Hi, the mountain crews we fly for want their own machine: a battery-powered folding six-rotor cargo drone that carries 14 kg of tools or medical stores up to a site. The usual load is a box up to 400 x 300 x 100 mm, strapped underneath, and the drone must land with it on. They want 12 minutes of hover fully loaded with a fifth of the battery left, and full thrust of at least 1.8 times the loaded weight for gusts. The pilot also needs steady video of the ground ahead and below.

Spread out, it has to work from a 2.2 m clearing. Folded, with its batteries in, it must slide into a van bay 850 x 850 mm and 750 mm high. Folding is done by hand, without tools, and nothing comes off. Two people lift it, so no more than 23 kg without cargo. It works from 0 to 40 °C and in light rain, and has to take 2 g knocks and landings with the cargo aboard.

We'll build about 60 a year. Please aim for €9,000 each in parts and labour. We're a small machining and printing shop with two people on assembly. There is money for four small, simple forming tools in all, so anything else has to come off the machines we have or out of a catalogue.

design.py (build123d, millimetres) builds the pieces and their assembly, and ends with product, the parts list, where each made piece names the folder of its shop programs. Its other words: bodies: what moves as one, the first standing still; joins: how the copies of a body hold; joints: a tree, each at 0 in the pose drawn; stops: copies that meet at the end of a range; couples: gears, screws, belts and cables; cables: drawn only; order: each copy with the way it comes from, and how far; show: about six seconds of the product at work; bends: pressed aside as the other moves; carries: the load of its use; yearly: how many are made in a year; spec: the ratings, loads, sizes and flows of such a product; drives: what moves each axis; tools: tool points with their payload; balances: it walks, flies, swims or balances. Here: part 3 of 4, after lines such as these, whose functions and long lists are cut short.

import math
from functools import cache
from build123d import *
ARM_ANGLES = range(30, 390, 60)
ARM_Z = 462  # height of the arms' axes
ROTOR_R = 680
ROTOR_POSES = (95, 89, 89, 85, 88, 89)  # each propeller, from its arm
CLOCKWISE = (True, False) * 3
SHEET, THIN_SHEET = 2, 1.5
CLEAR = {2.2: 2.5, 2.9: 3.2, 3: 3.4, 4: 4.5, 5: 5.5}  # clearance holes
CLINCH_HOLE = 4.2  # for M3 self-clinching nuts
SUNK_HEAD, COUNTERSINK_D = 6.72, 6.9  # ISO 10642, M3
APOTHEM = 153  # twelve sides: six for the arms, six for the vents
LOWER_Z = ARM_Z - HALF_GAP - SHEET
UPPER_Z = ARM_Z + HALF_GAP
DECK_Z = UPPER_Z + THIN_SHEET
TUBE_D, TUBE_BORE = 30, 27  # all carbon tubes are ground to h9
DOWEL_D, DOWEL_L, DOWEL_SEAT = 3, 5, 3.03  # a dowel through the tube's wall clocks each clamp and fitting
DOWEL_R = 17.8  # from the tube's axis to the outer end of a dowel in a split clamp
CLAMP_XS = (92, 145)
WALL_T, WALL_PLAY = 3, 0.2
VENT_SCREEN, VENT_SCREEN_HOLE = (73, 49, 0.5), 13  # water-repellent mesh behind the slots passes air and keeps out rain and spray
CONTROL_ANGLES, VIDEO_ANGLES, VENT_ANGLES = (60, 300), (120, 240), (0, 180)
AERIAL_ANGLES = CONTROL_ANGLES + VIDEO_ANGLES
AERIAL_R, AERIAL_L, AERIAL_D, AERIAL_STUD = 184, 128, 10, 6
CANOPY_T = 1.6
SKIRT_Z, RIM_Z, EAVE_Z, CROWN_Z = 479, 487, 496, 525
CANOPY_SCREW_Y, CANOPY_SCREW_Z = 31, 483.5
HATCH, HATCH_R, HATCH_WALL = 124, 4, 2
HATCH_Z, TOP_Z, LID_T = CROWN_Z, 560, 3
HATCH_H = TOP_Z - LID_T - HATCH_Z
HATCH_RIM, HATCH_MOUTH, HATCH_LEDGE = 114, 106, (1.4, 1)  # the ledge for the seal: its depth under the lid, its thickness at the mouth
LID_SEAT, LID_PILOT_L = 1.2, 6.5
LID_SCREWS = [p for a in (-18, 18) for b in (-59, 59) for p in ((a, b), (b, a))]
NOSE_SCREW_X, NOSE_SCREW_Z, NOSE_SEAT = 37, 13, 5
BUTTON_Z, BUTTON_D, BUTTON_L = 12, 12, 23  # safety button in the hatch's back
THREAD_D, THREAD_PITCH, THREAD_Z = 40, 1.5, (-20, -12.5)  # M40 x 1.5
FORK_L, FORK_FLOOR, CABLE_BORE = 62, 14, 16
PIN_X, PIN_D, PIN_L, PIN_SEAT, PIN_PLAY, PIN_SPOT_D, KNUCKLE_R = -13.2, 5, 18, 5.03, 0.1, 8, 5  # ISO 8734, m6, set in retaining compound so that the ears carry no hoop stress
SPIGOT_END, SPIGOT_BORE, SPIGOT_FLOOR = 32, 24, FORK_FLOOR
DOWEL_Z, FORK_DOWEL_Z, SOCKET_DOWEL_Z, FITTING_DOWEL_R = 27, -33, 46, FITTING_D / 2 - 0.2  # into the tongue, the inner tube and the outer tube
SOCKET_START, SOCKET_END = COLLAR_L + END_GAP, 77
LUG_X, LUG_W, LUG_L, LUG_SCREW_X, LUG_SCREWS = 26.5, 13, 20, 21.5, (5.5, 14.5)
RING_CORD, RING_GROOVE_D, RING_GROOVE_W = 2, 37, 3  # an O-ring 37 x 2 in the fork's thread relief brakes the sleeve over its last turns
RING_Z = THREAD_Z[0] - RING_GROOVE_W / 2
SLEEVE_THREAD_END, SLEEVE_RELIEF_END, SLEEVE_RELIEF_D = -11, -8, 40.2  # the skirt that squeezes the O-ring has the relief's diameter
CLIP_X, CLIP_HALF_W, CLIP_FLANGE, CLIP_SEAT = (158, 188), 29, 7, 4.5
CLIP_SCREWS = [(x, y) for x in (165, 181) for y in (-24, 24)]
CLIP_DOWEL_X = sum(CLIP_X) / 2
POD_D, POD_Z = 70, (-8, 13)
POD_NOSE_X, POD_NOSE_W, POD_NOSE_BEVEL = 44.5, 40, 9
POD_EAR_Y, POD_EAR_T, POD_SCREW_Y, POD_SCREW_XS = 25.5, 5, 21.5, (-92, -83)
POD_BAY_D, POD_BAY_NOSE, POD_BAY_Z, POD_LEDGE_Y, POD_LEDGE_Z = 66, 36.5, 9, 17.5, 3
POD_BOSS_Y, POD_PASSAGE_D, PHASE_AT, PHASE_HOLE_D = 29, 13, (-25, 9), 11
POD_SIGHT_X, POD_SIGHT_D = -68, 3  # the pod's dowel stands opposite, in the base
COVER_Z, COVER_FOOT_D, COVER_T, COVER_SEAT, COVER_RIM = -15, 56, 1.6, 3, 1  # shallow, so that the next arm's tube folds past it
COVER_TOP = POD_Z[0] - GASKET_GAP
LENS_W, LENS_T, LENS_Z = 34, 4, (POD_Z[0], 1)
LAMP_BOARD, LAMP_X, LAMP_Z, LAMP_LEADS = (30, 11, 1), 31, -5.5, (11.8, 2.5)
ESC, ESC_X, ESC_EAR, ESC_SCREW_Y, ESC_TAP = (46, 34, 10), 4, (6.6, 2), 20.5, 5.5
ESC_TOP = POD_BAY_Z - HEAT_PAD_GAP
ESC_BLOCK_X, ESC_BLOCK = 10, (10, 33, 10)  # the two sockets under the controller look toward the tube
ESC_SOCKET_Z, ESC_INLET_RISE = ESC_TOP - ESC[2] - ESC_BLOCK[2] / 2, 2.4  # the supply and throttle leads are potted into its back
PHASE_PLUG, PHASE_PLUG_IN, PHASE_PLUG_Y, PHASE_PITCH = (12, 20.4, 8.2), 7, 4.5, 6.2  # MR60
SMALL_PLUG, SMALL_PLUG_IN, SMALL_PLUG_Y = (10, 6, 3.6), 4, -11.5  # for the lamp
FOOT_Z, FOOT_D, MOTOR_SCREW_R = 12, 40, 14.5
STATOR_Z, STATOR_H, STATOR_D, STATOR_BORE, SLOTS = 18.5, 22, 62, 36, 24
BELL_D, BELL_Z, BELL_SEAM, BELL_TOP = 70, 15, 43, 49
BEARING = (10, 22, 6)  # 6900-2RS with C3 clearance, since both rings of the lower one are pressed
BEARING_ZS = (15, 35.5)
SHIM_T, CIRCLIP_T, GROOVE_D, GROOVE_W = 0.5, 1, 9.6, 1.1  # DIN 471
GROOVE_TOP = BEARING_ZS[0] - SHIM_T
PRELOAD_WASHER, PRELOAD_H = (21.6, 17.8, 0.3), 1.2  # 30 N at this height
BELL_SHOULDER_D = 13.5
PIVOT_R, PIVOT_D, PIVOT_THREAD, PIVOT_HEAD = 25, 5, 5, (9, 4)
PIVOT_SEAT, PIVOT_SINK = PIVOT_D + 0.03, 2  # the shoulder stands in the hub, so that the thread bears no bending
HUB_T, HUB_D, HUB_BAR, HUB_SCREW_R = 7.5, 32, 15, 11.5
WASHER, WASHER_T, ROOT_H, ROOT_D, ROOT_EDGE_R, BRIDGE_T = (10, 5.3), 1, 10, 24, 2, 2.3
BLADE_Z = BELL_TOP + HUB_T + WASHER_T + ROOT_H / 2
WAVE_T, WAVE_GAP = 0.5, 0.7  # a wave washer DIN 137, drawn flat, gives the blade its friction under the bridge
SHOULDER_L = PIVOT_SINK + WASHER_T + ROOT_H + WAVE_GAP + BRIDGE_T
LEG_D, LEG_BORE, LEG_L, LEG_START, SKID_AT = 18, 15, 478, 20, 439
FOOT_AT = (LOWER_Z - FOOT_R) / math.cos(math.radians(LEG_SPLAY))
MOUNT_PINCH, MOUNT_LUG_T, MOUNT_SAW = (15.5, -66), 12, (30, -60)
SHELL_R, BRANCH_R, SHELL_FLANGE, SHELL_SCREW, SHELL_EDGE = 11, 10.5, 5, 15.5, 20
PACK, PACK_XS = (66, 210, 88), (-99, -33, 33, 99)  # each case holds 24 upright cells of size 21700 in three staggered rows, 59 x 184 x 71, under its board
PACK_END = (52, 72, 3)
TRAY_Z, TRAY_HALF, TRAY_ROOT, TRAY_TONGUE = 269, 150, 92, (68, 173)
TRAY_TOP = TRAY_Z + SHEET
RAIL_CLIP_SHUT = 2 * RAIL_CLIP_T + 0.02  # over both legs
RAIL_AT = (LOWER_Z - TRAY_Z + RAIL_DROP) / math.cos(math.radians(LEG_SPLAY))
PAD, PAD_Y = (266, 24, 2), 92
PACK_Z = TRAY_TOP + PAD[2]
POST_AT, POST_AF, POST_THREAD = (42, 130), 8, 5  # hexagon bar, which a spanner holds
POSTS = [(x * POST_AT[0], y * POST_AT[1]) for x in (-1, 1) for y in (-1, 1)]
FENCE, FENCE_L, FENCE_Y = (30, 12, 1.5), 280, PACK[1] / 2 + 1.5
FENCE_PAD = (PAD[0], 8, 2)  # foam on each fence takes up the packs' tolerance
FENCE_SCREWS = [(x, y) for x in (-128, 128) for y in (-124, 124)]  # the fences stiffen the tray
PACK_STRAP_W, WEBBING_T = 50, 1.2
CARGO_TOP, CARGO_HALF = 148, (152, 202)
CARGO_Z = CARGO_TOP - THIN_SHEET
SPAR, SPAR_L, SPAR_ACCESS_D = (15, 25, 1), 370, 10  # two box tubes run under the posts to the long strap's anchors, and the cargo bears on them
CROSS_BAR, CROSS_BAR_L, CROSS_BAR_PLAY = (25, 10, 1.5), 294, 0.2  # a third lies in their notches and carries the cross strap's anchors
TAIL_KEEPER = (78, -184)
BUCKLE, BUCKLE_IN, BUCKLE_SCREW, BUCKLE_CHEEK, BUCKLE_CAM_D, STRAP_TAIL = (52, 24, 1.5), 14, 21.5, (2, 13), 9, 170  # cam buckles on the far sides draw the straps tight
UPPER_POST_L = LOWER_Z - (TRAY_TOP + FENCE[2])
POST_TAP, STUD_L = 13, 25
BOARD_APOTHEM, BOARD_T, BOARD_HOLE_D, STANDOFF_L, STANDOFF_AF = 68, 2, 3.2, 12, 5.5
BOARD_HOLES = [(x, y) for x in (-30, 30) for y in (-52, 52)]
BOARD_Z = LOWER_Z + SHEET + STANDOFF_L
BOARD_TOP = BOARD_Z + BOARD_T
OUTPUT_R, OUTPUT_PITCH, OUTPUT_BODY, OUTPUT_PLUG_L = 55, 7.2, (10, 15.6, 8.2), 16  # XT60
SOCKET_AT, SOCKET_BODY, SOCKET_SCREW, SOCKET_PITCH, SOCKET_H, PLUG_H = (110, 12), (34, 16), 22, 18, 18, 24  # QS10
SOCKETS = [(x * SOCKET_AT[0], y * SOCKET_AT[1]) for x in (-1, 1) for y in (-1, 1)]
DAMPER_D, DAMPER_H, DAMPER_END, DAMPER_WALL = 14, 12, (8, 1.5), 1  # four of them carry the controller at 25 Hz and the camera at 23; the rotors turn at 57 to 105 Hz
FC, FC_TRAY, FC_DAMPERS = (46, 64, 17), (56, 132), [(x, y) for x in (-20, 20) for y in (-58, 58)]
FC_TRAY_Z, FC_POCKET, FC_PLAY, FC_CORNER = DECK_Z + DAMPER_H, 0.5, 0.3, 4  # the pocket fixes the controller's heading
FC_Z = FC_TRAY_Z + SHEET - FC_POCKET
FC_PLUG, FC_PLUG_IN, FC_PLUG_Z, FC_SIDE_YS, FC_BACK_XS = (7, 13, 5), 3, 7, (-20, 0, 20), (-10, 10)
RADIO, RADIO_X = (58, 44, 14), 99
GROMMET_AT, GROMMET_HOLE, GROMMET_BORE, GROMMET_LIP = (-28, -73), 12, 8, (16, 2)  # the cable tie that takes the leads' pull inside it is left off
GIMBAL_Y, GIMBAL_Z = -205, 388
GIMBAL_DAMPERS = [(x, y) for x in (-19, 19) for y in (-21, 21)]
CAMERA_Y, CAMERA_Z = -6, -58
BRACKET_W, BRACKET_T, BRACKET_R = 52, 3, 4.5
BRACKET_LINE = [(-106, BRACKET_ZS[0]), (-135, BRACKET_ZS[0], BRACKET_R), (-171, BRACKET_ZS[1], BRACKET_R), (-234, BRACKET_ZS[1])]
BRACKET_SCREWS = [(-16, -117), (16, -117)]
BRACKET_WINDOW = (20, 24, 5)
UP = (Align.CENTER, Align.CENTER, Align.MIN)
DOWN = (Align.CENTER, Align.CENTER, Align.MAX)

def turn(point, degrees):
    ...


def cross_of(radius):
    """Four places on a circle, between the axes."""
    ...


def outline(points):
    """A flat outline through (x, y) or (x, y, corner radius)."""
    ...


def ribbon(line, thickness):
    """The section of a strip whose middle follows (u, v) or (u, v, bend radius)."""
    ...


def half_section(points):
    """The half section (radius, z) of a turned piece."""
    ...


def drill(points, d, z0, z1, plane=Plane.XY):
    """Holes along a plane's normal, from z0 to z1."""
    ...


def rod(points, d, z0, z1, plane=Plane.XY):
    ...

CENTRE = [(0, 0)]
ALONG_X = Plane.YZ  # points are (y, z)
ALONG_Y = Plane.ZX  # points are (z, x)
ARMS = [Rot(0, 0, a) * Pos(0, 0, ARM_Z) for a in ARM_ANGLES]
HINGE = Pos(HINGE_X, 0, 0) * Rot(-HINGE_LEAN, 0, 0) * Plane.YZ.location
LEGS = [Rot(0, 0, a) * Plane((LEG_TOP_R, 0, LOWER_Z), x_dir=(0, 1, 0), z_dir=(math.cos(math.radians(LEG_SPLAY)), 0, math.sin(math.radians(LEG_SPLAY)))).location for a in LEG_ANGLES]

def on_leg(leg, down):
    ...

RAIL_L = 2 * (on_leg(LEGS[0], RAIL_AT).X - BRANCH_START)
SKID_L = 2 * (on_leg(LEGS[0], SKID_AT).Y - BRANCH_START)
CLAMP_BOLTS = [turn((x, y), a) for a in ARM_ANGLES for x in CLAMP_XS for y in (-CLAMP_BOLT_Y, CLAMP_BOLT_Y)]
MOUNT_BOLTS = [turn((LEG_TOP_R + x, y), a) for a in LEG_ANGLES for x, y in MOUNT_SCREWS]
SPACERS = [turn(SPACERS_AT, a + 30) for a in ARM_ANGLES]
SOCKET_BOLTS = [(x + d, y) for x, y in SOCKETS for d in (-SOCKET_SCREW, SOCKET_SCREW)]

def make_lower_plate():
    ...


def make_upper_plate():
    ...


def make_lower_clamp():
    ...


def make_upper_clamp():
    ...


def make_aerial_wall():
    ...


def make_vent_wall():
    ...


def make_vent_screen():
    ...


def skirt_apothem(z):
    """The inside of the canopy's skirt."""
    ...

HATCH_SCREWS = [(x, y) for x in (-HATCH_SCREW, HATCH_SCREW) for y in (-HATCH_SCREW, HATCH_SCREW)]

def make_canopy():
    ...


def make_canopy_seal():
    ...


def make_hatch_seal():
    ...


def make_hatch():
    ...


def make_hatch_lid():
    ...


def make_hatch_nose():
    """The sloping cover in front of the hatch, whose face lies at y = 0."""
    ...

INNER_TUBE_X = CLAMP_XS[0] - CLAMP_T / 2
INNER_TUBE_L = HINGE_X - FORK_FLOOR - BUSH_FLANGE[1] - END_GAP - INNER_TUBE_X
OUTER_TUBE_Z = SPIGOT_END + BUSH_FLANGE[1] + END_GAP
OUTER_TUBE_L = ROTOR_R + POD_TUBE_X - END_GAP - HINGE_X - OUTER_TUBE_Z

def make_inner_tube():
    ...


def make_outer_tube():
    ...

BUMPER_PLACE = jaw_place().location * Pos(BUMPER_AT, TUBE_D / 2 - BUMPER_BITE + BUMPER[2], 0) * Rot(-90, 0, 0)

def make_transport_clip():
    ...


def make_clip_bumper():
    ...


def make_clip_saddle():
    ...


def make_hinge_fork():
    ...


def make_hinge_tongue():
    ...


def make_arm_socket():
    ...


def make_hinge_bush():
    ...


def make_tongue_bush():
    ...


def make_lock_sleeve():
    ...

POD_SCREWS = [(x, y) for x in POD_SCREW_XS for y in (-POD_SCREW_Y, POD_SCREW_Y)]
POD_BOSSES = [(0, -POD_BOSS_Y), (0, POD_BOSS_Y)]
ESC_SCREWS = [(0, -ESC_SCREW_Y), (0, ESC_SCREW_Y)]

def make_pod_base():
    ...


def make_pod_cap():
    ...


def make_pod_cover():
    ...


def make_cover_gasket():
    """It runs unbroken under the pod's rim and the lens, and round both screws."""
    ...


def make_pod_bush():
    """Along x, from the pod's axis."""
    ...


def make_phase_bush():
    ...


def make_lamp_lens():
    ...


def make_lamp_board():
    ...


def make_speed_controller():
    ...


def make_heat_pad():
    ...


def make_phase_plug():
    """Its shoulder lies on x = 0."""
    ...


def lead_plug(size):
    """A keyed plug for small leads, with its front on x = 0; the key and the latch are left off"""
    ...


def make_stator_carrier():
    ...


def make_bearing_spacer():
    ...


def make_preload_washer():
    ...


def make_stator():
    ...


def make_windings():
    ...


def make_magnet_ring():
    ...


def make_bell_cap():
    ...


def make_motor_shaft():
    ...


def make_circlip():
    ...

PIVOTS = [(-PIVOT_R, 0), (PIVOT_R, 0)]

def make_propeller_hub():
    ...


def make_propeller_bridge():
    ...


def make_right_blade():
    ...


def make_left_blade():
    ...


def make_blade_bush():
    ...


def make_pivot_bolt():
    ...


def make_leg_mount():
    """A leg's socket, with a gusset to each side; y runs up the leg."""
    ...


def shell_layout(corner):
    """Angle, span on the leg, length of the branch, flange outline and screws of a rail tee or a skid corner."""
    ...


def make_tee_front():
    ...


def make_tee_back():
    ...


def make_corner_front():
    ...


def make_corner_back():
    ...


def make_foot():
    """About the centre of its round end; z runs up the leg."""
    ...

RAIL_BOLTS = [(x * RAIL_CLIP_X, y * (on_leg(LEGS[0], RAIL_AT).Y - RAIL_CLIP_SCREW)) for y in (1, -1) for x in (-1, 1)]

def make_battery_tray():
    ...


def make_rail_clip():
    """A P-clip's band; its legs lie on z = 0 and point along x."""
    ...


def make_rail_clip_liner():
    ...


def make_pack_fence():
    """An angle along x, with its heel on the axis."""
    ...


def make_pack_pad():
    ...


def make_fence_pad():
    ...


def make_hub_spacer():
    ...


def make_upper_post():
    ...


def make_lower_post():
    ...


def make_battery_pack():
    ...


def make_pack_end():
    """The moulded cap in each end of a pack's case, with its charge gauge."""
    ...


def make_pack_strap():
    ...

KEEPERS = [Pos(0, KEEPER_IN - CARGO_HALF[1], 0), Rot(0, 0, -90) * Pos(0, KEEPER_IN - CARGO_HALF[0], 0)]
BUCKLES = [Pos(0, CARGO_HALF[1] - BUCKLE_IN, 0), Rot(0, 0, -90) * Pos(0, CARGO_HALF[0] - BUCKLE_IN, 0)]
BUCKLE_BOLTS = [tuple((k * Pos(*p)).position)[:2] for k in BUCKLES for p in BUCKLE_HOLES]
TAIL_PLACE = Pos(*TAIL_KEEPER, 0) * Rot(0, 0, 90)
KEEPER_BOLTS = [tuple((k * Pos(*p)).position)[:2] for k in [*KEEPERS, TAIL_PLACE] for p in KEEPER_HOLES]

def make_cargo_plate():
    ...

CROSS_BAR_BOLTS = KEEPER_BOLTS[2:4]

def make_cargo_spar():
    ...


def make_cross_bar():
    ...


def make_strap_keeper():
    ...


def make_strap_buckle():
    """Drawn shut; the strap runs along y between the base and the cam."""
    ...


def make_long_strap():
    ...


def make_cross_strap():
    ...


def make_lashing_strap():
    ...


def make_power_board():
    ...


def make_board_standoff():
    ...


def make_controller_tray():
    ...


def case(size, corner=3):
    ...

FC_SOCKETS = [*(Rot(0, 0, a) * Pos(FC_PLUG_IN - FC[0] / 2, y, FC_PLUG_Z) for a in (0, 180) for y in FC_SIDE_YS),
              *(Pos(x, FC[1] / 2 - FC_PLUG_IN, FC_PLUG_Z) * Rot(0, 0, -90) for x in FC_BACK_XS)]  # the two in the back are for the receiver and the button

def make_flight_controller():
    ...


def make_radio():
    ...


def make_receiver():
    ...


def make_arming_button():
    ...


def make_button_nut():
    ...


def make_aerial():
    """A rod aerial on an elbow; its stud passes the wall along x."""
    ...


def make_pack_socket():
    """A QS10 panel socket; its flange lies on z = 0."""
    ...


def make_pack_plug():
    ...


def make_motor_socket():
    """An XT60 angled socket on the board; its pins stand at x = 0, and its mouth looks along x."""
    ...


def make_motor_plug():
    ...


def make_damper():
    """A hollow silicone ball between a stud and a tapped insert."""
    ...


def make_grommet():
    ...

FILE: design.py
def make_camera_bracket():
    (y0, z0), (y1, z1) = BRACKET_LINE[1][:2], BRACKET_LINE[2][:2]
    web = Plane((0, (y0 + y1) / 2, (z0 + z1) / 2), x_dir=(1, 0, 0), z_dir=(0, z1 - z0, y0 - y1))
    with BuildPart() as bracket:
        extrude(ALONG_X * ribbon(BRACKET_LINE, BRACKET_T), BRACKET_W / 2, both=True)
        with BuildSketch(web):
            RectangleRounded(*BRACKET_WINDOW)
        extrude(amount=BRACKET_T, both=True, mode=Mode.SUBTRACT)
        drill(BRACKET_SCREWS, CLEAR[3], z0 - BRACKET_T, z0 + BRACKET_T)
        drill([(x, GIMBAL_Y + y) for x, y in GIMBAL_DAMPERS], CLEAR[3], z1 - BRACKET_T, z1 + BRACKET_T)
    return bracket.part


def make_gimbal_base():
    with BuildPart() as base:
        add(Rot(180, 0, 0) * case((48, 52, 7), 6))
        rod(CENTRE, 30, -16, -6)
        rod(CENTRE, 6, -21, -16)
        drill(GIMBAL_DAMPERS, 3, -6, 0)
    return base.part


def make_gimbal_yoke():
    with BuildPart() as yoke:
        rod(CENTRE, 30, -22, -16.2)
        extrude(ALONG_X * ribbon([(5, -19.5), (33, -19.5, 8), (33, CAMERA_Z)], 5), 8, both=True)
        rod([(CAMERA_Z, 0)], 26, 24, 36, ALONG_Y)
        rod([(CAMERA_Z, 0)], 6, 19, 24, ALONG_Y)
        drill(CENTRE, 6.1, -21.2, -16)
    return yoke.part


def make_gimbal_cradle():
    with BuildPart() as cradle:
        rod([(CAMERA_Z, 0)], 26, 18, 23.8, ALONG_Y)
        extrude(Pos(0, 0, CAMERA_Z) * ribbon([(5, 21), (27, 21, 6), (27, CAMERA_Y)], 5), 7, both=True)
        rod([(CAMERA_Y, CAMERA_Z)], 24, 18.2, 30, ALONG_X)
        rod([(CAMERA_Y, CAMERA_Z)], 6, 13, 19, ALONG_X)
        drill([(CAMERA_Z, 0)], 6.1, 18.8, 24, ALONG_Y)
    return cradle.part


def make_gimbal_camera():
    with BuildPart() as camera:
        with Locations((0, CAMERA_Y, CAMERA_Z)):
            Box(36, 30, 30)
        fillet(camera.edges().filter_by(Axis.X), 7)
        rod([(CAMERA_Z, 0)], 22, CAMERA_Y - 26, CAMERA_Y - 10, ALONG_Y)
        drill([(CAMERA_Z, 0)], 16, CAMERA_Y - 26, CAMERA_Y - 23, ALONG_Y)
        drill([(CAMERA_Y, CAMERA_Z)], 6.1, 12.8, 18, ALONG_X)
    return camera.part


# Standard parts

def hex_socket(across, top, depth):
    corners = [turn((across / math.sqrt(3), 0), a) for a in range(0, 360, 60)]
    extrude(Pos(0, 0, top) * outline(corners), -depth, mode=Mode.SUBTRACT)


@cache
def cap_screw(d, length):
    """ISO 4762"""
    head, key = {3: (5.5, 2.5), 4: (7, 3), 5: (8.5, 4)}[d]
    with BuildPart() as screw:
        revolve(half_section([(0, -length), (0.38 * d, -length), (d / 2, 0.12 * d - length), (d / 2, 0), (head / 2, 0), (head / 2, 0.9 * d), (head / 2 - 0.08 * d, d), (0, d)]), Axis.Z)
        hex_socket(key, d, 0.55 * d)
    return screw.part


@cache
def button_screw(d, length):
    """ISO 7380"""
    head, key = {3: (5.7, 2), 4: (7.6, 2.5), 5: (9.5, 3)}[d]
    with BuildPart() as screw:
        revolve(half_section([(0, -length), (0.38 * d, -length), (d / 2, 0.12 * d - length), (d / 2, 0), (head / 2, 0), (head / 2, 0.2 * d, 0.1 * d), (0.45 * d, 0.55 * d), (0, 0.55 * d)]), Axis.Z)
        hex_socket(key, 0.55 * d, 0.35 * d)
    return screw.part


def sunk_screw(d, length):
    """ISO 10642"""
    head, sunk = SUNK_HEAD / 2, (SUNK_HEAD - d) / 2
    with BuildPart() as screw:
        revolve(half_section([(0, -length), (0.38 * d, -length), (d / 2, 0.12 * d - length), (d / 2, -sunk), (head, 0), (0, 0)]), Axis.Z)
        hex_socket(2 * d / 3, 0, 0.4 * d)
    return screw.part


@cache
def tapping_screw(d, length):
    with BuildPart() as screw:
        revolve(half_section([(0, -length), (0.1 * d, -length), (d / 2, 0.8 * d - length), (d / 2, 0), (0.95 * d, 0), (0.95 * d, 0.48 * d), (0.62 * d, 0.82 * d), (0, 0.82 * d)]), Axis.Z)
        with Locations((0, 0, 0.82 * d)):
            Box(d, 0.2 * d, 0.8 * d, mode=Mode.SUBTRACT)
            Box(0.2 * d, d, 0.8 * d, mode=Mode.SUBTRACT)
    return screw.part


@cache
def nut(d, across, height, collar=0):
    with BuildPart() as part:
        extrude(outline([turn((across / math.sqrt(3), 0), a) for a in range(0, 360, 60)]), height)
        if collar:
            rod(CENTRE, across - 0.4, height, height + collar)
        drill(CENTRE, d, 0, height + collar)
    return part.part


def clinch_nut():
    with BuildPart() as part:
        revolve(half_section([(1.5, -0.9), (CLINCH_HOLE / 2, -0.9), (CLINCH_HOLE / 2, 0), (3.15, 0), (3.15, 1.5), (1.5, 1.5)]), Axis.Z)
    return part.part


@cache
def tube(outside, bore, length):
    """A tube, washer or ring from z = 0 up."""
    with BuildPart() as part:
        Cylinder(outside / 2, length, align=UP)
        drill(CENTRE, bore, 0, length)
    return part.part


@cache
def pin(d, length):
    with BuildPart() as part:
        Cylinder(d / 2, length, align=UP)
        chamfer(part.edges().filter_by(GeomType.CIRCLE), d / 10)
    return part.part


def make_o_ring():
    with BuildPart() as ring:
        Torus((RING_GROOVE_D + RING_CORD) / 2, RING_CORD / 2)
    return ring.part


def stud(d, length):
    with BuildPart() as part:
        Cylinder(d / 2, length, align=DOWN)
        chamfer(part.edges().filter_by(GeomType.CIRCLE), d / 10)
    return part.part


# Where the copies stand

FLIP = Rot(180, 0, 0)
ALONG = Plane.YZ.location  # turns z to x
HINGES = [arm * HINGE for arm in ARMS]
PODS = [arm * Pos(ROTOR_R, 0, 0) for arm in ARMS]
ROTORS = [pod * Rot(0, 0, pose) for pod, pose in zip(PODS, ROTOR_POSES)]
ROOTS = [rotor * Rot(0, 0, a) * Pos(PIVOT_R, 0, BLADE_Z) for rotor in ROTORS for a in (0, 180)]
OUTPUTS = [Rot(0, 0, a) * Pos(OUTPUT_R, 0, BOARD_TOP) for a in ARM_ANGLES]
HATCH_AT = Pos(0, 0, HATCH_Z)
GIMBAL = Pos(0, GIMBAL_Y, GIMBAL_Z)
HUB_TOP = BELL_TOP + HUB_T


def shell_place(leg, down, axis):
    """A tee or corner on this leg, whose branch points to the middle along x (0) or y (1)."""
    at, up = on_leg(leg, down), on_leg(leg, 0) - on_leg(leg, 1)
    inward = Vector(-math.copysign(1, at.X), 0, 0) if axis == 0 else Vector(0, -math.copysign(1, at.Y), 0)
    across = (inward - up * inward.dot(up)).normalized()
    return Plane(at, x_dir=across, z_dir=across.cross(up)).location


TEES = [shell_place(leg, RAIL_AT, 0) for leg in LEGS]
CORNER_JOINTS = [shell_place(leg, SKID_AT, 1) for leg in LEGS]
RAIL, SKID = on_leg(LEGS[0], RAIL_AT), on_leg(LEGS[0], SKID_AT)


def at(points, z, then=Location()):
    return [Pos(x, y, z) * then for x, y in points]


def each(frames, places):
    return [frame * place for frame in frames for place in places]


def lug_screws(end, way):
    return each(HINGES, [Pos(LUG_SCREW_X, LUG_W / 2, end + way * z) * Rot(-90, 0, 0) for z in LUG_SCREWS])


def dowel_below(frames, x):
    return each(frames, [Pos(x, 0, -DOWEL_R)])


def dowel_above(z):
    return each(HINGES, [Pos(0, FITTING_DOWEL_R, z) * Rot(90, 0, 0)])


CLAMP_AT = Pos(sum(CLAMP_XS) / 2, 0, 0)
RAIL_CLIPS = [Pos(x, math.copysign(RAIL.Y, y), TRAY_Z) * Rot(0, 0, math.copysign(90, -y)) * FLIP for x, y in RAIL_BOLTS]
BUTTON_AT = HATCH_AT * Pos(0, HATCH / 2, BUTTON_Z) * Rot(-90, 0, 0)
CANOPY_FACE = skirt_apothem(CANOPY_SCREW_Z - 3.6) + CANOPY_T
PLACES = {
    "Lower plate": [Pos(0, 0, LOWER_Z)],
    "Upper plate": [Pos(0, 0, UPPER_Z)],
    "Clinch nut": at(BRACKET_SCREWS, LOWER_Z + SHEET) + at(FC_DAMPERS, UPPER_Z, FLIP),
    "Lower clamp": each(ARMS, [CLAMP_AT * FLIP]),
    "Upper clamp": each(ARMS, [CLAMP_AT]),
    "Root dowel": dowel_below(ARMS, CLAMP_XS[1]),
    "Clamp bolt": at(CLAMP_BOLTS, LOWER_Z, FLIP),
    "Deck screw": at(CLAMP_BOLTS, DECK_Z),
    "Hub spacer": at(SPACERS, LOWER_Z + SHEET),
    "Spacer screw": at(SPACERS, LOWER_Z, FLIP) + at(SPACERS, DECK_Z),
    "Aerial wall": [Rot(0, 0, a) * Pos(0, 0, ARM_Z) for a in AERIAL_ANGLES],
    "Vent wall": [Rot(0, 0, a) * Pos(0, 0, ARM_Z) for a in VENT_ANGLES],
    "Vent screen": [Rot(0, 0, a) * Pos(APOTHEM - WALL_T - VENT_SCREEN[2], 0, ARM_Z) * ALONG for a in AERIAL_ANGLES + VENT_ANGLES],
    "Aerial": [Rot(0, 0, a) * Pos(APOTHEM, 0, ARM_Z) for a in CONTROL_ANGLES],
    "Video aerial": [Rot(0, 0, a) * Pos(APOTHEM, 0, ARM_Z) for a in VIDEO_ANGLES],
    "Aerial nut": [Rot(0, 0, a) * Pos(APOTHEM - WALL_T, 0, ARM_Z) * ALONG * FLIP for a in AERIAL_ANGLES],
    "Canopy seal": [Location()],
    "Canopy": [Location()],
    "Canopy screw": each(ARMS, [Pos(CANOPY_FACE, y, CANOPY_SCREW_Z - ARM_Z) * ALONG for y in (-CANOPY_SCREW_Y, CANOPY_SCREW_Y)]),
    "Hatch seal": [HATCH_AT * Pos(0, 0, HATCH_H - HATCH_LEDGE[0])],
    "Hatch": [HATCH_AT],
    "Hatch screw": at(HATCH_SCREWS, CROWN_Z - CANOPY_T, FLIP),
    "Hatch lid": [Pos(0, 0, TOP_Z - LID_T)],
    "Lid screw": at(LID_SCREWS, TOP_Z - LID_T + LID_SEAT),
    "Hatch nose": [Pos(0, -HATCH / 2, CROWN_Z)],
    "Nose screw": [Pos(x, -HATCH / 2 - NOSE_SEAT, CROWN_Z + NOSE_SCREW_Z) * Rot(90, 0, 0) for x in (-NOSE_SCREW_X, NOSE_SCREW_X)],
    "Satellite receiver": [HATCH_AT * Pos(0, 0, HATCH_WALL)],
    "Arming button": [BUTTON_AT],
    "Button nut": [BUTTON_AT],
    "Inner tube": each(ARMS, [Pos(INNER_TUBE_X, 0, 0) * ALONG]),
    "Transport clip": ARMS,
    "Clip bumper": each(ARMS, [BUMPER_PLACE]),
    "Clip saddle": ARMS,
    "Saddle dowel": dowel_below(ARMS, CLIP_DOWEL_X),
    "Clip screw": each(ARMS, at(CLIP_SCREWS, CLIP_SEAT)),
    "Hinge fork": HINGES,
    "Fork dowel": dowel_above(FORK_DOWEL_Z),
    "Fork screw": lug_screws(-FORK_L, 1),
    "Hinge pin": each(HINGES, [Pos(PIN_X, -PIN_L / 2, 0) * Rot(-90, 0, 0)]),
    "Hinge tongue": HINGES,
    "Hinge bush": each(HINGES, [Pos(0, 0, -FORK_FLOOR)]),

    "Tongue bush": each(HINGES, [Pos(0, 0, SPIGOT_END) * FLIP]),
    "Arm socket": HINGES,
    "Socket dowel": each(HINGES, [Pos(FITTING_DOWEL_R - DOWEL_L, 0, DOWEL_Z) * ALONG]),
    "Tube dowel": dowel_above(SOCKET_DOWEL_Z),
    "Socket screw": lug_screws(SOCKET_END, -1),
    "Lock sleeve": HINGES,
    "Sleeve O-ring": each(HINGES, [Pos(0, 0, RING_Z)]),
    "Outer tube": each(HINGES, [Pos(0, 0, OUTER_TUBE_Z)]),
    "Pod base": PODS,
    "Pod dowel": dowel_below(PODS, POD_SIGHT_X),
    "Pod bush": PODS,
    "Phase bush": each(PODS, [Pos(*PHASE_AT, POD_BAY_Z)]),
    "Pod cap": PODS,
    "Pod screw": each(PODS, at(POD_SCREWS, POD_EAR_T)),
    "Pod cover": PODS,
    "Cover gasket": each(PODS, [Pos(0, 0, COVER_TOP)]),
    "Cover screw": each(PODS, at(POD_BOSSES, POD_Z[0] - COVER_SEAT, FLIP)),
    "Lamp lens": each(PODS, [Pos(POD_NOSE_X, 0, LENS_Z[0])]),
    "Lamp board": each(PODS, [Pos(LAMP_X, 0, LAMP_Z) * ALONG]),
    "Speed controller": PODS,
    "Heat pad": each(PODS, [Pos(ESC_X, 0, ESC_TOP)]),
    "Phase plug": each(PODS, [Pos(ESC_BLOCK_X, PHASE_PLUG_Y, ESC_SOCKET_Z)]),
    "Pod plug": each(PODS, [Pos(ESC_BLOCK_X + SMALL_PLUG_IN, SMALL_PLUG_Y, ESC_SOCKET_Z)]),
    "Controller screw": each(PODS, at(ESC_SCREWS, POD_LEDGE_Z - ESC_EAR[1], FLIP)),
    "Stator carrier": PODS,
    "Motor screw": each(PODS, at(cross_of(MOTOR_SCREW_R), POD_BAY_Z + (COUNTERSINK_D - SUNK_HEAD) / 2, FLIP)),
    "Stator": each(PODS, [Pos(0, 0, STATOR_Z)]),
    "Windings": each(PODS, [Pos(0, 0, STATOR_Z)]),
    "Bearing outer ring": each(PODS, [Pos(0, 0, z) for z in BEARING_ZS]),
    "Bearing inner ring": each(PODS, [Pos(0, 0, z) for z in BEARING_ZS]),
    "Preload washer": each(PODS, [Pos(0, 0, BEARING_ZS[1] - PRELOAD_H)]),
    "Bearing spacer": each(ROTORS, [Pos(0, 0, BEARING_ZS[0] + BEARING[2])]),
    "Magnet ring": ROTORS,
    "Bell cap": ROTORS,
    "Motor shaft": ROTORS,
    "Shaft shim": each(ROTORS, [Pos(0, 0, GROOVE_TOP)]),
    "Shaft circlip": each(ROTORS, [Pos(0, 0, GROOVE_TOP - CIRCLIP_T)]),
    "Propeller hub": each(ROTORS, [Pos(0, 0, BELL_TOP)]),
    "Hub screw": each(ROTORS, at(cross_of(HUB_SCREW_R), HUB_TOP)),
    "Blade washer": each(ROOTS, [Pos(0, 0, -ROOT_H / 2 - WASHER_T)]),
    "Wave spring": each(ROOTS, [Pos(0, 0, ROOT_H / 2)]),
    "Blade bush": each(ROOTS, [Pos(0, 0, -ROOT_H / 2)]),
    "Right blade": [root for n, root in enumerate(ROOTS) if CLOCKWISE[n // 2]],
    "Left blade": [root for n, root in enumerate(ROOTS) if not CLOCKWISE[n // 2]],
    "Propeller bridge": each(ROTORS, [Pos(0, 0, HUB_TOP - PIVOT_SINK + SHOULDER_L - BRIDGE_T)]),
    "Pivot bolt": each(ROTORS, at(PIVOTS, HUB_TOP - PIVOT_SINK)),
    "Leg mount": LEGS,
    "Mount screw": at(MOUNT_BOLTS, LOWER_Z + SHEET),
    "Leg screw": each(LEGS, at([MOUNT_PINCH], MOUNT_LUG_T / 2)),
    "Leg": each(LEGS, [Pos(0, -LEG_START, 0) * Rot(90, 0, 0)]),
    "Tee front": TEES,
    "Tee back": TEES,
    "Tee screw": each(TEES, at(shell_layout(False)[-1], SHELL_FLANGE)),
    "Rail": [Pos(-RAIL_L / 2, y, RAIL.Z) * ALONG for y in (RAIL.Y, -RAIL.Y)],
    "Corner front": CORNER_JOINTS,
    "Corner back": CORNER_JOINTS,
    "Corner screw": each(CORNER_JOINTS, at(shell_layout(True)[-1], SHELL_FLANGE)),
    "Skid": [Pos(x, -SKID_L / 2, SKID.Z) * Rot(-90, 0, 0) for x in (SKID.X, -SKID.X)],
    "Foot": each(LEGS, [Pos(0, -FOOT_AT, 0) * Rot(-90, 0, 0)]),
    "Upper post": at(POSTS, LOWER_Z - UPPER_POST_L),
    "Post screw": at(POSTS, LOWER_Z + SHEET) + at(POSTS, CARGO_Z - SPAR[2], FLIP),
    "Post stud": at(POSTS, TRAY_TOP + STUD_L / 2),
    "Pack fence": [Rot(0, 0, a) * Pos(0, FENCE_Y, TRAY_TOP) for a in (0, 180)],
    "Fence pad": [Rot(0, 0, a) * Pos(0, FENCE_Y, TRAY_TOP + FENCE[1] - FENCE_PAD[1] / 2) * Rot(90, 0, 0) for a in (0, 180)],
    "Fence screw": at(FENCE_SCREWS, TRAY_TOP + FENCE[2]),
    "Fence nut": at(FENCE_SCREWS, TRAY_Z, FLIP),
    "Battery tray": [Pos(0, 0, TRAY_Z)],
    "Rail clip": RAIL_CLIPS,
    "Rail clip liner": RAIL_CLIPS,
    "Rail screw": at(RAIL_BOLTS, TRAY_TOP),
    "Rail nut": at(RAIL_BOLTS, TRAY_Z - RAIL_CLIP_SHUT, FLIP),
    "Pack pad": at([(0, -PAD_Y), (0, PAD_Y)], TRAY_TOP),
    "Battery pack": at([(x, 0) for x in PACK_XS], PACK_Z),
    "Pack end": each(at([(x, 0) for x in PACK_XS], PACK_Z + PACK[2] / 2), [Rot(a, 0, 0) * Pos(0, 0, PACK[1] / 2 - PACK_END[2]) for a in (90, -90)]),
    "Pack strap": [Location()],
    "Lower post": at(POSTS, CARGO_TOP),
    "Cargo plate": [Pos(0, 0, CARGO_Z)],
    "Cargo spar": at([(-POST_AT[0], 0), (POST_AT[0], 0)], CARGO_Z, Rot(0, 0, 90)),
    "Cross bar": [Pos(0, 0, CARGO_Z)],
    "Long strap": [Rot(0, 0, 90)],
    "Cross strap": [Location()],
    "Lashing strap": [Pos(0, TAIL_KEEPER[1], 0)],
    "Strap keeper": each([Pos(0, 0, CARGO_TOP + WEBBING_T)], KEEPERS) + [Pos(0, 0, CARGO_Z - WEBBING_T - SHEET) * TAIL_PLACE],
    "Strap buckle": each([Pos(0, 0, CARGO_TOP)], BUCKLES),
    "Keeper screw": at(KEEPER_BOLTS[:2], CARGO_TOP + WEBBING_T + SHEET) + at(KEEPER_BOLTS[4:], CARGO_TOP),
    "Bar screw": at(CROSS_BAR_BOLTS, CARGO_TOP + WEBBING_T + SHEET),
    "Buckle screw": at(BUCKLE_BOLTS, CARGO_TOP + BUCKLE[2]),
    "Keeper nut": at(KEEPER_BOLTS[:2] + BUCKLE_BOLTS, CARGO_Z, FLIP) + at(CROSS_BAR_BOLTS, CARGO_Z - CROSS_BAR[1], FLIP) + at(KEEPER_BOLTS[4:], CARGO_Z - WEBBING_T - SHEET, FLIP),
    "Board standoff": at(BOARD_HOLES, LOWER_Z + SHEET),
    "Power board": [Pos(0, 0, BOARD_Z)],
    "Board screw": at(BOARD_HOLES, LOWER_Z, FLIP) + at(BOARD_HOLES, BOARD_TOP),
    "Motor socket": OUTPUTS,
    "Motor plug": OUTPUTS,
    "Pack socket": at(SOCKETS, LOWER_Z + SHEET),
    "Flange screw": at(SOCKET_BOLTS, LOWER_Z, FLIP),
    "Pack plug": at(SOCKETS, LOWER_Z),
    "Grommet": at([GROMMET_AT], LOWER_Z + SHEET),
    "Damper": at(FC_DAMPERS, DECK_Z) + each([GIMBAL], at(GIMBAL_DAMPERS, 0)),
    "Damper screw": at(FC_DAMPERS, FC_TRAY_Z + SHEET) + each([GIMBAL], at(GIMBAL_DAMPERS, DAMPER_H + BRACKET_T)),
    "Controller tray": [Pos(0, 0, FC_TRAY_Z)],
    "Flight controller": [Pos(0, 0, FC_Z)],
    "Controller plug": each([Pos(0, 0, FC_Z)], FC_SOCKETS),
    "Control radio": [Pos(RADIO_X, 0, DECK_Z)],
    "Video radio": [Pos(-RADIO_X, 0, DECK_Z)],
    "Camera bracket": [Location()],
    "Bracket screw": at(BRACKET_SCREWS, LOWER_Z - BRACKET_T, FLIP),
    "Gimbal base": [GIMBAL],
    "Gimbal yoke": [GIMBAL],
    "Gimbal cradle": [GIMBAL],
    "Gimbal camera": [GIMBAL],
}


def placed(name, piece):
    return [place * piece for place in PLACES[name]]


if __name__ == "__main__":
    assembly = Compound(children=[
        *placed("Lower plate", make_lower_plate()),  # Lower plate
        *placed("Upper plate", make_upper_plate()),  # Upper plate
        *placed("Clinch nut", clinch_nut()),  # Clinch nut
        *placed("Lower clamp", make_lower_clamp()),  # Lower clamp
        *placed("Upper clamp", make_upper_clamp()),  # Upper clamp
        *placed("Root dowel", pin(DOWEL_D, DOWEL_L)),  # Root dowel
        *placed("Clamp bolt", cap_screw(4, 40)),  # Clamp bolt
        *placed("Deck screw", button_screw(4, 10)),  # Deck screw
        *placed("Hub spacer", make_hub_spacer()),  # Hub spacer
        *placed("Spacer screw", button_screw(3, 8)),  # Spacer screw
        *placed("Aerial wall", make_aerial_wall()),  # Aerial wall
        *placed("Vent wall", make_vent_wall()),  # Vent wall
        *placed("Vent screen", make_vent_screen()),  # Vent screen
        *placed("Aerial", make_aerial()),  # Aerial
        *placed("Video aerial", make_aerial()),  # Video aerial
        *placed("Aerial nut", nut(6, 10, 3)),  # Aerial nut
        *placed("Canopy seal", make_canopy_seal()),  # Canopy seal
        *placed("Canopy", make_canopy()),  # Canopy
        *placed("Canopy screw", tapping_screw(2.9, 9.5)),  # Canopy screw
        *placed("Hatch seal", make_hatch_seal()),  # Hatch seal
        *placed("Hatch", make_hatch()),  # Hatch
        *placed("Hatch screw", tapping_screw(2.9, 9.5)),  # Hatch screw
        *placed("Hatch lid", make_hatch_lid()),  # Hatch lid
        *placed("Lid screw", tapping_screw(2.2, 6.5)),  # Lid screw
        *placed("Hatch nose", make_hatch_nose()),  # Hatch nose
        *placed("Nose screw", tapping_screw(2.9, 13)),  # Nose screw
        *placed("Satellite receiver", make_receiver()),  # Satellite receiver
        *placed("Arming button", make_arming_button()),  # Arming button
        *placed("Button nut", make_button_nut()),  # Button nut
        *placed("Inner tube", make_inner_tube()),  # Inner tube
        *placed("Transport clip", make_transport_clip()),  # Transport clip
        *placed("Clip bumper", make_clip_bumper()),  # Clip bumper
        *placed("Clip saddle", make_clip_saddle()),  # Clip saddle
        *placed("Saddle dowel", pin(DOWEL_D, DOWEL_L)),  # Saddle dowel
        *placed("Clip screw", tapping_screw(2.9, 13)),  # Clip screw
        *placed("Hinge fork", make_hinge_fork()),  # Hinge fork
        *placed("Fork dowel", pin(DOWEL_D, DOWEL_L)),  # Fork dowel
        *placed("Fork screw", cap_screw(3, 12)),  # Fork screw
        *placed("Hinge pin", pin(PIN_D, PIN_L)),  # Hinge pin
        *placed("Hinge tongue", make_hinge_tongue()),  # Hinge tongue
        *placed("Hinge bush", make_hinge_bush()),  # Hinge bush
        *placed("Tongue bush", make_tongue_bush()),  # Tongue bush
        *placed("Arm socket", make_arm_socket()),  # Arm socket
        *placed("Socket dowel", pin(DOWEL_D, DOWEL_L)),  # Socket dowel
        *placed("Tube dowel", pin(DOWEL_D, DOWEL_L)),  # Tube dowel
        *placed("Socket screw", cap_screw(3, 12)),  # Socket screw
        *placed("Lock sleeve", make_lock_sleeve()),  # Lock sleeve
        *placed("Sleeve O-ring", make_o_ring()),  # Sleeve O-ring
        *placed("Outer tube", make_outer_tube()),  # Outer tube
        *placed("Pod base", make_pod_base()),  # Pod base
        *placed("Pod dowel", pin(DOWEL_D, DOWEL_L)),  # Pod dowel
        *placed("Pod bush", make_pod_bush()),  # Pod bush
        *placed("Phase bush", make_phase_bush()),  # Phase bush
        *placed("Pod cap", make_pod_cap()),  # Pod cap
        *placed("Pod screw", cap_screw(3, 10)),  # Pod screw
        *placed("Pod cover", make_pod_cover()),  # Pod cover
        *placed("Cover gasket", make_cover_gasket()),  # Cover gasket
        *placed("Cover screw", cap_screw(3, 8)),  # Cover screw
        *placed("Lamp lens", make_lamp_lens()),  # Lamp lens
        *placed("Lamp board", make_lamp_board()),  # Lamp board
        *placed("Speed controller", make_speed_controller()),  # Speed controller
        *placed("Heat pad", make_heat_pad()),  # Heat pad
        *placed("Phase plug", make_phase_plug()),  # Phase plug
        *placed("Pod plug", lead_plug(SMALL_PLUG)),  # Pod plug
        *placed("Controller screw", cap_screw(3, 6)),  # Controller screw
        *placed("Stator carrier", make_stator_carrier()),  # Stator carrier
        *placed("Motor screw", sunk_screw(3, 8)),  # Motor screw
        *placed("Stator", make_stator()),  # Stator
        *placed("Windings", make_windings()),  # Windings
        *placed("Bearing outer ring", tube(BEARING[1], 14.4, BEARING[2])),  # Bearing outer ring
        *placed("Bearing inner ring", tube(13.8, BEARING[0], BEARING[2])),  # Bearing inner ring
        *placed("Preload washer", make_preload_washer()),  # Preload washer
        *placed("Bearing spacer", make_bearing_spacer()),  # Bearing spacer
        *placed("Magnet ring", make_magnet_ring()),  # Magnet ring
        *placed("Bell cap", make_bell_cap()),  # Bell cap
        *placed("Motor shaft", make_motor_shaft()),  # Motor shaft
        *placed("Shaft shim", tube(BELL_SHOULDER_D, BEARING[0] + 0.1, SHIM_T)),  # Shaft shim
        *placed("Shaft circlip", make_circlip()),  # Shaft circlip
        *placed("Propeller hub", make_propeller_hub()),  # Propeller hub
        *placed("Hub screw", cap_screw(3, 12)),  # Hub screw
        *placed("Blade washer", tube(*WASHER, WASHER_T)),  # Blade washer
        *placed("Wave spring", tube(*WASHER, WAVE_T)),  # Wave spring
        *placed("Blade bush", make_blade_bush()),  # Blade bush
        *placed("Right blade", make_right_blade()),  # Right blade
        *placed("Left blade", make_left_blade()),  # Left blade
        *placed("Propeller bridge", make_propeller_bridge()),  # Propeller bridge
        *placed("Pivot bolt", make_pivot_bolt()),  # Pivot bolt
        *placed("Leg mount", make_leg_mount()),  # Leg mount
        *placed("Mount screw", cap_screw(3, 8)),  # Mount screw
        *placed("Leg screw", cap_screw(3, 12)),  # Leg screw
        *placed("Leg", tube(LEG_D, LEG_BORE, LEG_L)),  # Leg
        *placed("Tee front", make_tee_front()),  # Tee front
        *placed("Tee back", make_tee_back()),  # Tee back
        *placed("Tee screw", cap_screw(3, 10)),  # Tee screw
        *placed("Rail", tube(LEG_D, LEG_BORE, RAIL_L)),  # Rail
        *placed("Corner front", make_corner_front()),  # Corner front
        *placed("Corner back", make_corner_back()),  # Corner back
        *placed("Corner screw", cap_screw(3, 10)),  # Corner screw
        *placed("Skid", tube(LEG_D, LEG_BORE, SKID_L)),  # Skid
        *placed("Foot", make_foot()),  # Foot
        *placed("Upper post", make_upper_post()),  # Upper post
        *placed("Post screw", cap_screw(POST_THREAD, 12)),  # Post screw
        *placed("Post stud", stud(POST_THREAD, STUD_L)),  # Post stud
        *placed("Pack fence", make_pack_fence()),  # Pack fence
        *placed("Fence pad", make_fence_pad()),  # Fence pad
        *placed("Fence screw", button_screw(3, 8)),  # Fence screw
        *placed("Fence nut", nut(3, 5.5, 2.4, 1.6)),  # Fence nut
        *placed("Battery tray", make_battery_tray()),  # Battery tray
        *placed("Rail clip", make_rail_clip()),  # Rail clip
        *placed("Rail clip liner", make_rail_clip_liner()),  # Rail clip liner
        *placed("Rail screw", button_screw(5, 10)),  # Rail screw
        *placed("Rail nut", nut(5, 8, 4.7, 1.5)),  # Rail nut
        *placed("Pack pad", make_pack_pad()),  # Pack pad
        *placed("Battery pack", make_battery_pack()),  # Battery pack
        *placed("Pack end", make_pack_end()),  # Pack end
        *placed("Pack strap", make_pack_strap()),  # Pack strap
        *placed("Lower post", make_lower_post()),  # Lower post
        *placed("Cargo plate", make_cargo_plate()),  # Cargo plate
        *placed("Cargo spar", make_cargo_spar()),  # Cargo spar
        *placed("Cross bar", make_cross_bar()),  # Cross bar
        *placed("Long strap", make_long_strap()),  # Long strap
        *placed("Cross strap", make_cross_strap()),  # Cross strap
        *placed("Lashing strap", make_lashing_strap()),  # Lashing strap
        *placed("Strap keeper", make_strap_keeper()),  # Strap keeper
        *placed("Strap buckle", make_strap_buckle()),  # Strap buckle
        *placed("Keeper screw", button_screw(3, 10)),  # Keeper screw
        *placed("Bar screw", button_screw(3, 20)),  # Bar screw
        *placed("Buckle screw", button_screw(3, 8)),  # Buckle screw
        *placed("Keeper nut", nut(3, 5.5, 2.4, 1.6)),  # Keeper nut
        *placed("Board standoff", make_board_standoff()),  # Board standoff
        *placed("Power board", make_power_board()),  # Power board
        *placed("Board screw", button_screw(3, 6)),  # Board screw
        *placed("Motor socket", make_motor_socket()),  # Motor socket
        *placed("Motor plug", make_motor_plug()),  # Motor plug
        *placed("Pack socket", make_pack_socket()),  # Pack socket
        *placed("Flange screw", button_screw(3, 6)),  # Flange screw
        *placed("Pack plug", make_pack_plug()),  # Pack plug
        *placed("Grommet", make_grommet()),  # Grommet
        *placed("Damper", make_damper()),  # Damper
        *placed("Damper screw", button_screw(3, 6)),  # Damper screw
        *placed("Controller tray", make_controller_tray()),  # Controller tray
        *placed("Flight controller", make_flight_controller()),  # Flight controller
        *placed("Controller plug", lead_plug(FC_PLUG)),  # Controller plug
        *placed("Control radio", make_radio()),  # Control radio
        *placed("Video radio", make_radio()),  # Video radio
        *placed("Camera bracket", make_camera_bracket()),  # Camera bracket
        *placed("Bracket screw", cap_screw(3, 8)),  # Bracket screw
        *placed("Gimbal base", make_gimbal_base()),  # Gimbal base
        *placed("Gimbal yoke", make_gimbal_yoke()),  # Gimbal yoke
        *placed("Gimbal cradle", make_gimbal_cradle()),  # Gimbal cradle
        *placed("Gimbal camera", make_gimbal_camera()),  # Gimbal camera
    ])


# The product

def copies(name, k=None, of=6):
    """The names of a piece's copies: all of them, or those of arm (or leg) k."""
    count = len(PLACES[name])
    first, last = (0, count) if k is None else (k * count // of, (k + 1) * count // of)
    return [f"{name}-{n + 1}" for n in range(first, last)]


def one(name, k=0):
    return f"{name}-{k + 1}"


def point(frame, *xyz):
    return [round(v, 3) for v in (frame * Pos(*xyz)).position]


def way(frame, *xyz):
    return [round(v, 6) for v in (frame * Pos(*xyz)).position - frame.position]


def made(name, material, finish, **more):
    return {name: {"folder": name.lower().replace(" ", "_"), "material": material, "finish": finish, **more}}


def bought(name, what, **more):
    return {name: {"bought": what, **more}}


def thread(male, d, pitch, start, end):
    return {"male": male, "d": d, "pitch": pitch, "from": list(start), "to": list(end)}


def carbon_tube(name, outside, bore, length, more=""):
    grams = round(math.pi / 4 * (outside**2 - bore**2) * length * 0.00155)
    return bought(name, f"twill carbon fibre tube {outside} x {bore}, ground to h9, cut to {round(2 * length) / 2:g}{more}", material="carbon fibre", finish="#26282c plastic", grams=grams)


def rod_aerial(name, gigahertz, plug):
    return bought(name, f"rod aerial {gigahertz} GHz on an elbow, with bulkhead stud and {plug} lead", material="ABS", finish="black plastic", grams=16,
                  threads=[thread(True, AERIAL_STUD, 0.75, (0, 0, 0), (-WALL_T - 7, 0, 0))])


def blade_copy(k, n):
    return one("Right blade" if CLOCKWISE[k] else "Left blade", k // 2 * 2 + n)


ALLOY, HARD_ALLOY, BENT_ALLOY = "aluminium 6061-T6", "aluminium 7075-T6", "aluminium 5052-H32"
SHAFT_STEEL, NYLON, RUBBER, LAMINATE = "stainless steel 420", "PA6-GF30", "rubber EPDM", "phenolic laminate"
BLACK, GREY, SHELL_GREY, WEB = "black anodised", "dark grey anodised", "#3f4650 plastic", "black fabric"
MOTOR = "frameless brushless outrunner motor 6222, 170 KV, 12S, 1.8 N m at 33 A, 3.9 N m at 71 A for ten seconds"
MOTOR_BEARING = "BEARING 6900 2RS C3"
CAMERA = "three-axis gimbal camera 4K, 12 V 5 W, direct-drive motors with magnetic encoders"
BATTERY = "lithium-ion pack 6S4P of tabless 21700 cells, 21.6 V 16 Ah 200 A, hard case, with protection board and thermistor"  # 24 cells of 68 g, and 200 g of case, straps and board
P_CLIP = "P-clip 18 mm, band 12 wide, rubber-lined steel, M5"
BUTTON = "panel push button 12 mm, momentary, flush, 2 A"
DOWEL = f"ISO2338 {DOWEL_D}x{DOWEL_L}"
STEEL = {"finish": "stainless steel"}
DARK = {"finish": "blackened steel"}

pieces = {
    **made("Lower plate", ALLOY, BLACK), **made("Upper plate", ALLOY, BLACK), **made("Lower clamp", ALLOY, BLACK), **made("Upper clamp", ALLOY, BLACK),
    **made("Aerial wall", "ASA", SHELL_GREY), **made("Vent wall", "ASA", SHELL_GREY), **made("Canopy", "ASA", SHELL_GREY),
    **made("Hatch", "ASA", SHELL_GREY), **made("Hatch lid", "ASA", SHELL_GREY), **made("Hatch nose", "ASA", SHELL_GREY), **made("Hatch seal", "foam", "black rubber"),
    **made("Vent screen", "fabric", WEB),  # self-adhesive hydrophobic polyester mesh of 40 microns
    **made("Transport clip", "ASA", SHELL_GREY), **made("Clip saddle", "ASA", "black plastic"), **made("Hinge bush", "ASA", "black plastic"), **made("Tongue bush", "ASA", "black plastic"),
    **made("Hinge fork", HARD_ALLOY, BLACK, threads=[thread(True, THREAD_D, THREAD_PITCH, (0, 0, THREAD_Z[0]), (0, 0, THREAD_Z[1]))]),
    **made("Hinge tongue", HARD_ALLOY, BLACK), **made("Arm socket", HARD_ALLOY, BLACK),
    **made("Lock sleeve", ALLOY, BLACK, threads=[thread(False, THREAD_D, THREAD_PITCH, (0, 0, THREAD_Z[0]), (0, 0, SLEEVE_THREAD_END))]),
    **made("Pod base", ALLOY, BLACK), **made("Pod cap", ALLOY, BLACK), **made("Pod cover", "ASA", "black plastic"), **made("Lamp lens", "resin", "#2fe08c plastic"),
    **made("Cover gasket", "foam", "black rubber"), **made("Lamp board", "FR4", "white"), **made("Power board", "FR4", "green"),
    **made("Stator carrier", ALLOY, BLACK), **made("Bell cap", HARD_ALLOY, BLACK), **made("Motor shaft", SHAFT_STEEL, "stainless steel"), **made("Bearing spacer", HARD_ALLOY, "aluminium"),
    **made("Propeller hub", HARD_ALLOY, BLACK), **made("Propeller bridge", HARD_ALLOY, BLACK), **made("Blade bush", HARD_ALLOY, GREY),
    **made("Right blade", NYLON, "#46505c plastic"), **made("Left blade", NYLON, "#46505c plastic"),
    **made("Leg mount", ALLOY, BLACK), **made("Tee front", ALLOY, GREY), **made("Tee back", ALLOY, GREY), **made("Corner front", ALLOY, BLACK), **made("Corner back", ALLOY, BLACK),
    **made("Foot", RUBBER, "black rubber"),
    **made("Hub spacer", HARD_ALLOY, "aluminium"), **made("Upper post", HARD_ALLOY, "aluminium"), **made("Lower post", HARD_ALLOY, "aluminium"), **made("Pack fence", ALLOY, GREY), **made("Battery tray", ALLOY, GREY),
    **made("Pack pad", RUBBER, "black rubber"), **made("Fence pad", "foam", "black rubber"), **made("Cargo plate", HARD_ALLOY, GREY), **made("Strap keeper", ALLOY, BLACK),
    **made("Cargo spar", ALLOY, GREY), **made("Cross bar", ALLOY, GREY), **made("Long strap", "fabric", WEB), **made("Cross strap", "fabric", WEB), **made("Lashing strap", "fabric", WEB),
    **made("Controller tray", LAMINATE, "black plastic"), **made("Camera bracket", BENT_ALLOY, BLACK),
    **carbon_tube("Inner tube", TUBE_D, TUBE_BORE, INNER_TUBE_L, " and jig-drilled"), **carbon_tube("Outer tube", TUBE_D, TUBE_BORE, OUTER_TUBE_L, " and jig-drilled"),
    **carbon_tube("Leg", LEG_D, LEG_BORE, LEG_L), **carbon_tube("Rail", LEG_D, LEG_BORE, RAIL_L), **carbon_tube("Skid", LEG_D, LEG_BORE, SKID_L),
    **bought("Stator", MOTOR, material="laminated silicon steel", finish="steel", grams=189),
    **bought("Windings", MOTOR, material="copper, varnished", finish="copper", grams=92),
    **bought("Magnet ring", MOTOR, material="steel ring with neodymium magnets", finish="blackened steel", grams=122),
    **bought("Bearing outer ring", MOTOR_BEARING, material="steel", finish="steel"), **bought("Bearing inner ring", MOTOR_BEARING, material="steel", finish="steel"),
    **bought("Preload washer", "wave spring washer for bearing 608, 21.6 x 17.8 x 0.3, 30 N", material="spring steel", finish="bright steel", grams=0.277, flexible=True),
    **bought("Shaft shim", "shim ring 10 x 13.5 x 0.5, steel", material="steel", finish="steel", grams=0.25),
    **bought("Shaft circlip", "shaft circlip DIN 471 10 x 1, groove 9.6 x 1.1", material="spring steel", finish="blackened spring steel", grams=0.43),
    **bought("Pivot bolt", f"propeller bolt, shoulder 5 x {SHOULDER_L:.0f}, thread M4 x 5, 12.9, zinc flake ISO 10683", material="alloy steel 12.9", finish="zinc steel", grams=4.7, threads=[thread(True, 4, 0.7, (0, 0, 0), (0, 0, -PIVOT_THREAD))]),
    **bought("Blade washer", "NYLON M5", finish="black plastic"),
    **bought("Wave spring", "DIN137 M5", **STEEL),
    **bought("Hinge pin", "hardened dowel pin 5 m6 x 18, martensitic stainless C1, ISO 8734", material="stainless steel 420, hardened", finish="ground steel", grams=2.77),
    **bought("Socket dowel", DOWEL, **STEEL), **bought("Root dowel", DOWEL, **STEEL), **bought("Saddle dowel", DOWEL, **STEEL),
    **bought("Fork dowel", DOWEL, **STEEL), **bought("Tube dowel", DOWEL, **STEEL), **bought("Pod dowel", DOWEL, **STEEL), **bought("Clip bumper", "FOOT 12x6", finish="black rubber"),
    **bought("Sleeve O-ring", "ORING 37x2", material="rubber NBR"),
    **bought("Phase bush", "flanged sealing grommet for an 11 mm hole, three leads of 2.4, silicone", material="silicone rubber", finish="black rubber", grams=0.5),
    **bought("Rail clip", P_CLIP, material="zinc steel", grams=7.3, flexible=True, **DARK), **bought("Rail clip liner", P_CLIP, material="rubber", finish="black rubber", grams=1.9, flexible=True),
    **bought("Strap buckle", "bolt-on cam buckle for 30 mm webbing, aluminium, sprung toothed cam, 1000 N", material="aluminium", finish=BLACK, grams=16),  # drawn shut on its strap, in one piece
    **bought("Pod bush", "flanged sealing and strain-relief grommet for a 13 mm hole, leads of 4.2, 4.2 and 2, silicone", material="silicone rubber", finish="black rubber", grams=1.2),
    **bought("Speed controller", "sensorless FOC speed controller 12S 80 A peak, potted in an aluminium case, with potted-in 12 AWG and throttle leads of 900 mm, MR60 motor socket and 12 V lamp socket", material="aluminium", finish="aluminium", grams=45),
    **bought("Heat pad", "silicone thermal pad 46 x 34 x 1, 3 W/mK, tacky", material="silicone", finish="#7d8fa8 rubber", grams=4),
    **bought("Phase plug", "MR60 keyed three-pole plug, 60 A, with its sheath", material="PA6", finish="#d8a018 plastic", grams=5),
    **bought("Pod plug", "keyed latching plug, two poles, 3 A", material="PA6", finish="white plastic", grams=0.2),
    **bought("Controller plug", "keyed latching plug, up to eight poles, 1 A", material="PA6", finish="white plastic", grams=0.4),
    **bought("Battery pack", BATTERY, material="lithium cells", finish="#9a9c98 plastic", grams=1810), **bought("Pack end", BATTERY, material="ABS", finish="black plastic", grams=10),
    **bought("Motor socket", "XT60 angled board socket, 60 A", material="PA6", finish="#d8a018 plastic", grams=4),
    **bought("Motor plug", "XT60 plug, 60 A", material="PA6", finish="#d8a018 plastic", grams=4),
    **bought("Pack strap", "hook-and-loop strap 50 x 800", material="fabric", finish=WEB, grams=30),
    **bought("Pack socket", "QS10 anti-spark panel socket, 180 A, 10 mm contacts, flange nuts", material="PA6", finish="black plastic", grams=30, threads=[thread(False, 3, 0.5, (x, 0, 0), (x, 0, 4)) for x in (-SOCKET_SCREW, SOCKET_SCREW)]),
    **bought("Pack plug", "QS10 anti-spark plug, 180 A, 10 mm contacts", material="PA6", finish="black plastic", grams=26),
    **bought("Flight controller", "autopilot with three heated inertial units, two barometers and a separate output processor, 5 V 3 W", material="aluminium", finish=BLACK, grams=75),
    **bought("Satellite receiver", "GNSS receiver with compass, 5 V 0.5 W", material="ABS", finish="black plastic", grams=40),
    **bought("Control radio", "control and telemetry radio 2.4 GHz, 12 V 3 W", material="aluminium", finish=BLACK, grams=60),
    **bought("Video radio", "video transmitter 5.8 GHz, 12 V 4 W", material="aluminium", finish=BLACK, grams=60),
    **rod_aerial("Aerial", 2.4, "RP-SMA"), **rod_aerial("Video aerial", 5.8, "SMA"),
    **bought("Arming button", BUTTON, material="stainless steel 304", grams=5.8, threads=[thread(True, BUTTON_D, 0.75, (0, 0, 0), (0, 0, -12))], **STEEL),

    **bought("Button nut", BUTTON, material="nickel brass", finish="nickel", grams=1.1, threads=[thread(False, BUTTON_D, 0.75, (0, 0, -HATCH_WALL), (0, 0, -HATCH_WALL - 3))]),
    **bought("Canopy seal", "self-adhesive EPDM sponge strip 3 x 12", material="foam", finish="black rubber", grams=5),
    **bought("Grommet", "rubber grommet for a 12 mm hole, 12 x 8, 2 mm panel", material="rubber", finish="black rubber", grams=0.95, flexible=True),
    **bought("Damper", "hollow silicone ball mount 14 x 12, 30 Shore A, 0.6 N/mm, M3 stud 5 mm and tapped hole", material="silicone rubber with steel ends", finish="black rubber", grams=1.8,
             threads=[thread(True, 3, 0.5, (0, 0, 0), (0, 0, -5)), thread(False, 3, 0.5, (0, 0, DAMPER_H), (0, 0, DAMPER_H - 4.5))]),
    **bought("Board standoff", "hexagon standoff M3 x 12, female-female, 5.5 across flats, brass", material="brass", finish="brass", grams=2.11, threads=[thread(False, 3, 0.5, (0, 0, z), (0, 0, STANDOFF_L / 2)) for z in (0, STANDOFF_L)]),
    **bought("Gimbal base", CAMERA, material="PC", finish="black plastic", grams=35, threads=[thread(False, 3, 0.5, (x, y, 0), (x, y, -6)) for x, y in GIMBAL_DAMPERS]),
    **bought("Gimbal yoke", CAMERA, material="aluminium", finish=BLACK, grams=25), **bought("Gimbal cradle", CAMERA, material="aluminium", finish=BLACK, grams=20),
    **bought("Gimbal camera", CAMERA, material="PC", finish="black plastic", grams=40),
    **bought("Clamp bolt", "ISO4762 M4x40", **DARK), **bought("Deck screw", "ISO7380 M4x10", **STEEL), **bought("Aerial nut", "ISO4035 M6x0.75", **STEEL),
    **bought("Canopy screw", "TAPPING 2.9x9.5", **STEEL), **bought("Hatch screw", "TAPPING 2.9x9.5", **STEEL), **bought("Lid screw", "TAPPING 2.2x6.5", **DARK),
    **bought("Nose screw", "TAPPING 2.9x13", **DARK), **bought("Clip screw", "TAPPING 2.9x13", **DARK), **bought("Fork screw", "ISO4762 M3x12", **STEEL),
    **bought("Socket screw", "ISO4762 M3x12", **STEEL), **bought("Spacer screw", "ISO7380 M3x8", **STEEL), **bought("Pod screw", "ISO4762 M3x10", **STEEL),
    **bought("Cover screw", "ISO4762 M3x8", **STEEL), **bought("Controller screw", "ISO4762 M3x6", **STEEL), **bought("Motor screw", "ISO10642 M3x8", **STEEL),
    **bought("Hub screw", "ISO4762 M3x12", **STEEL), **bought("Mount screw", "ISO4762 M3x8", **STEEL), **bought("Leg screw", "ISO4762 M3x12", **STEEL),
    **bought("Tee screw", "ISO4762 M3x10", **STEEL), **bought("Corner screw", "ISO4762 M3x10", **STEEL), **bought("Post screw", "ISO4762 M5x12", **STEEL),
    **bought("Post stud", "ROD M5x25", **STEEL), **bought("Keeper screw", "ISO7380 M3x10", **STEEL), **bought("Keeper nut", "ISO10511 M3", **STEEL),
    **bought("Board screw", "ISO7380 M3x6", **STEEL), **bought("Flange screw", "ISO7380 M3x6", **STEEL), **bought("Damper screw", "ISO7380 M3x6", **STEEL),
    **bought("Bracket screw", "ISO4762 M3x8", **STEEL), **bought("Fence screw", "ISO7380 M3x8", **STEEL), **bought("Fence nut", "ISO10511 M3", **STEEL),
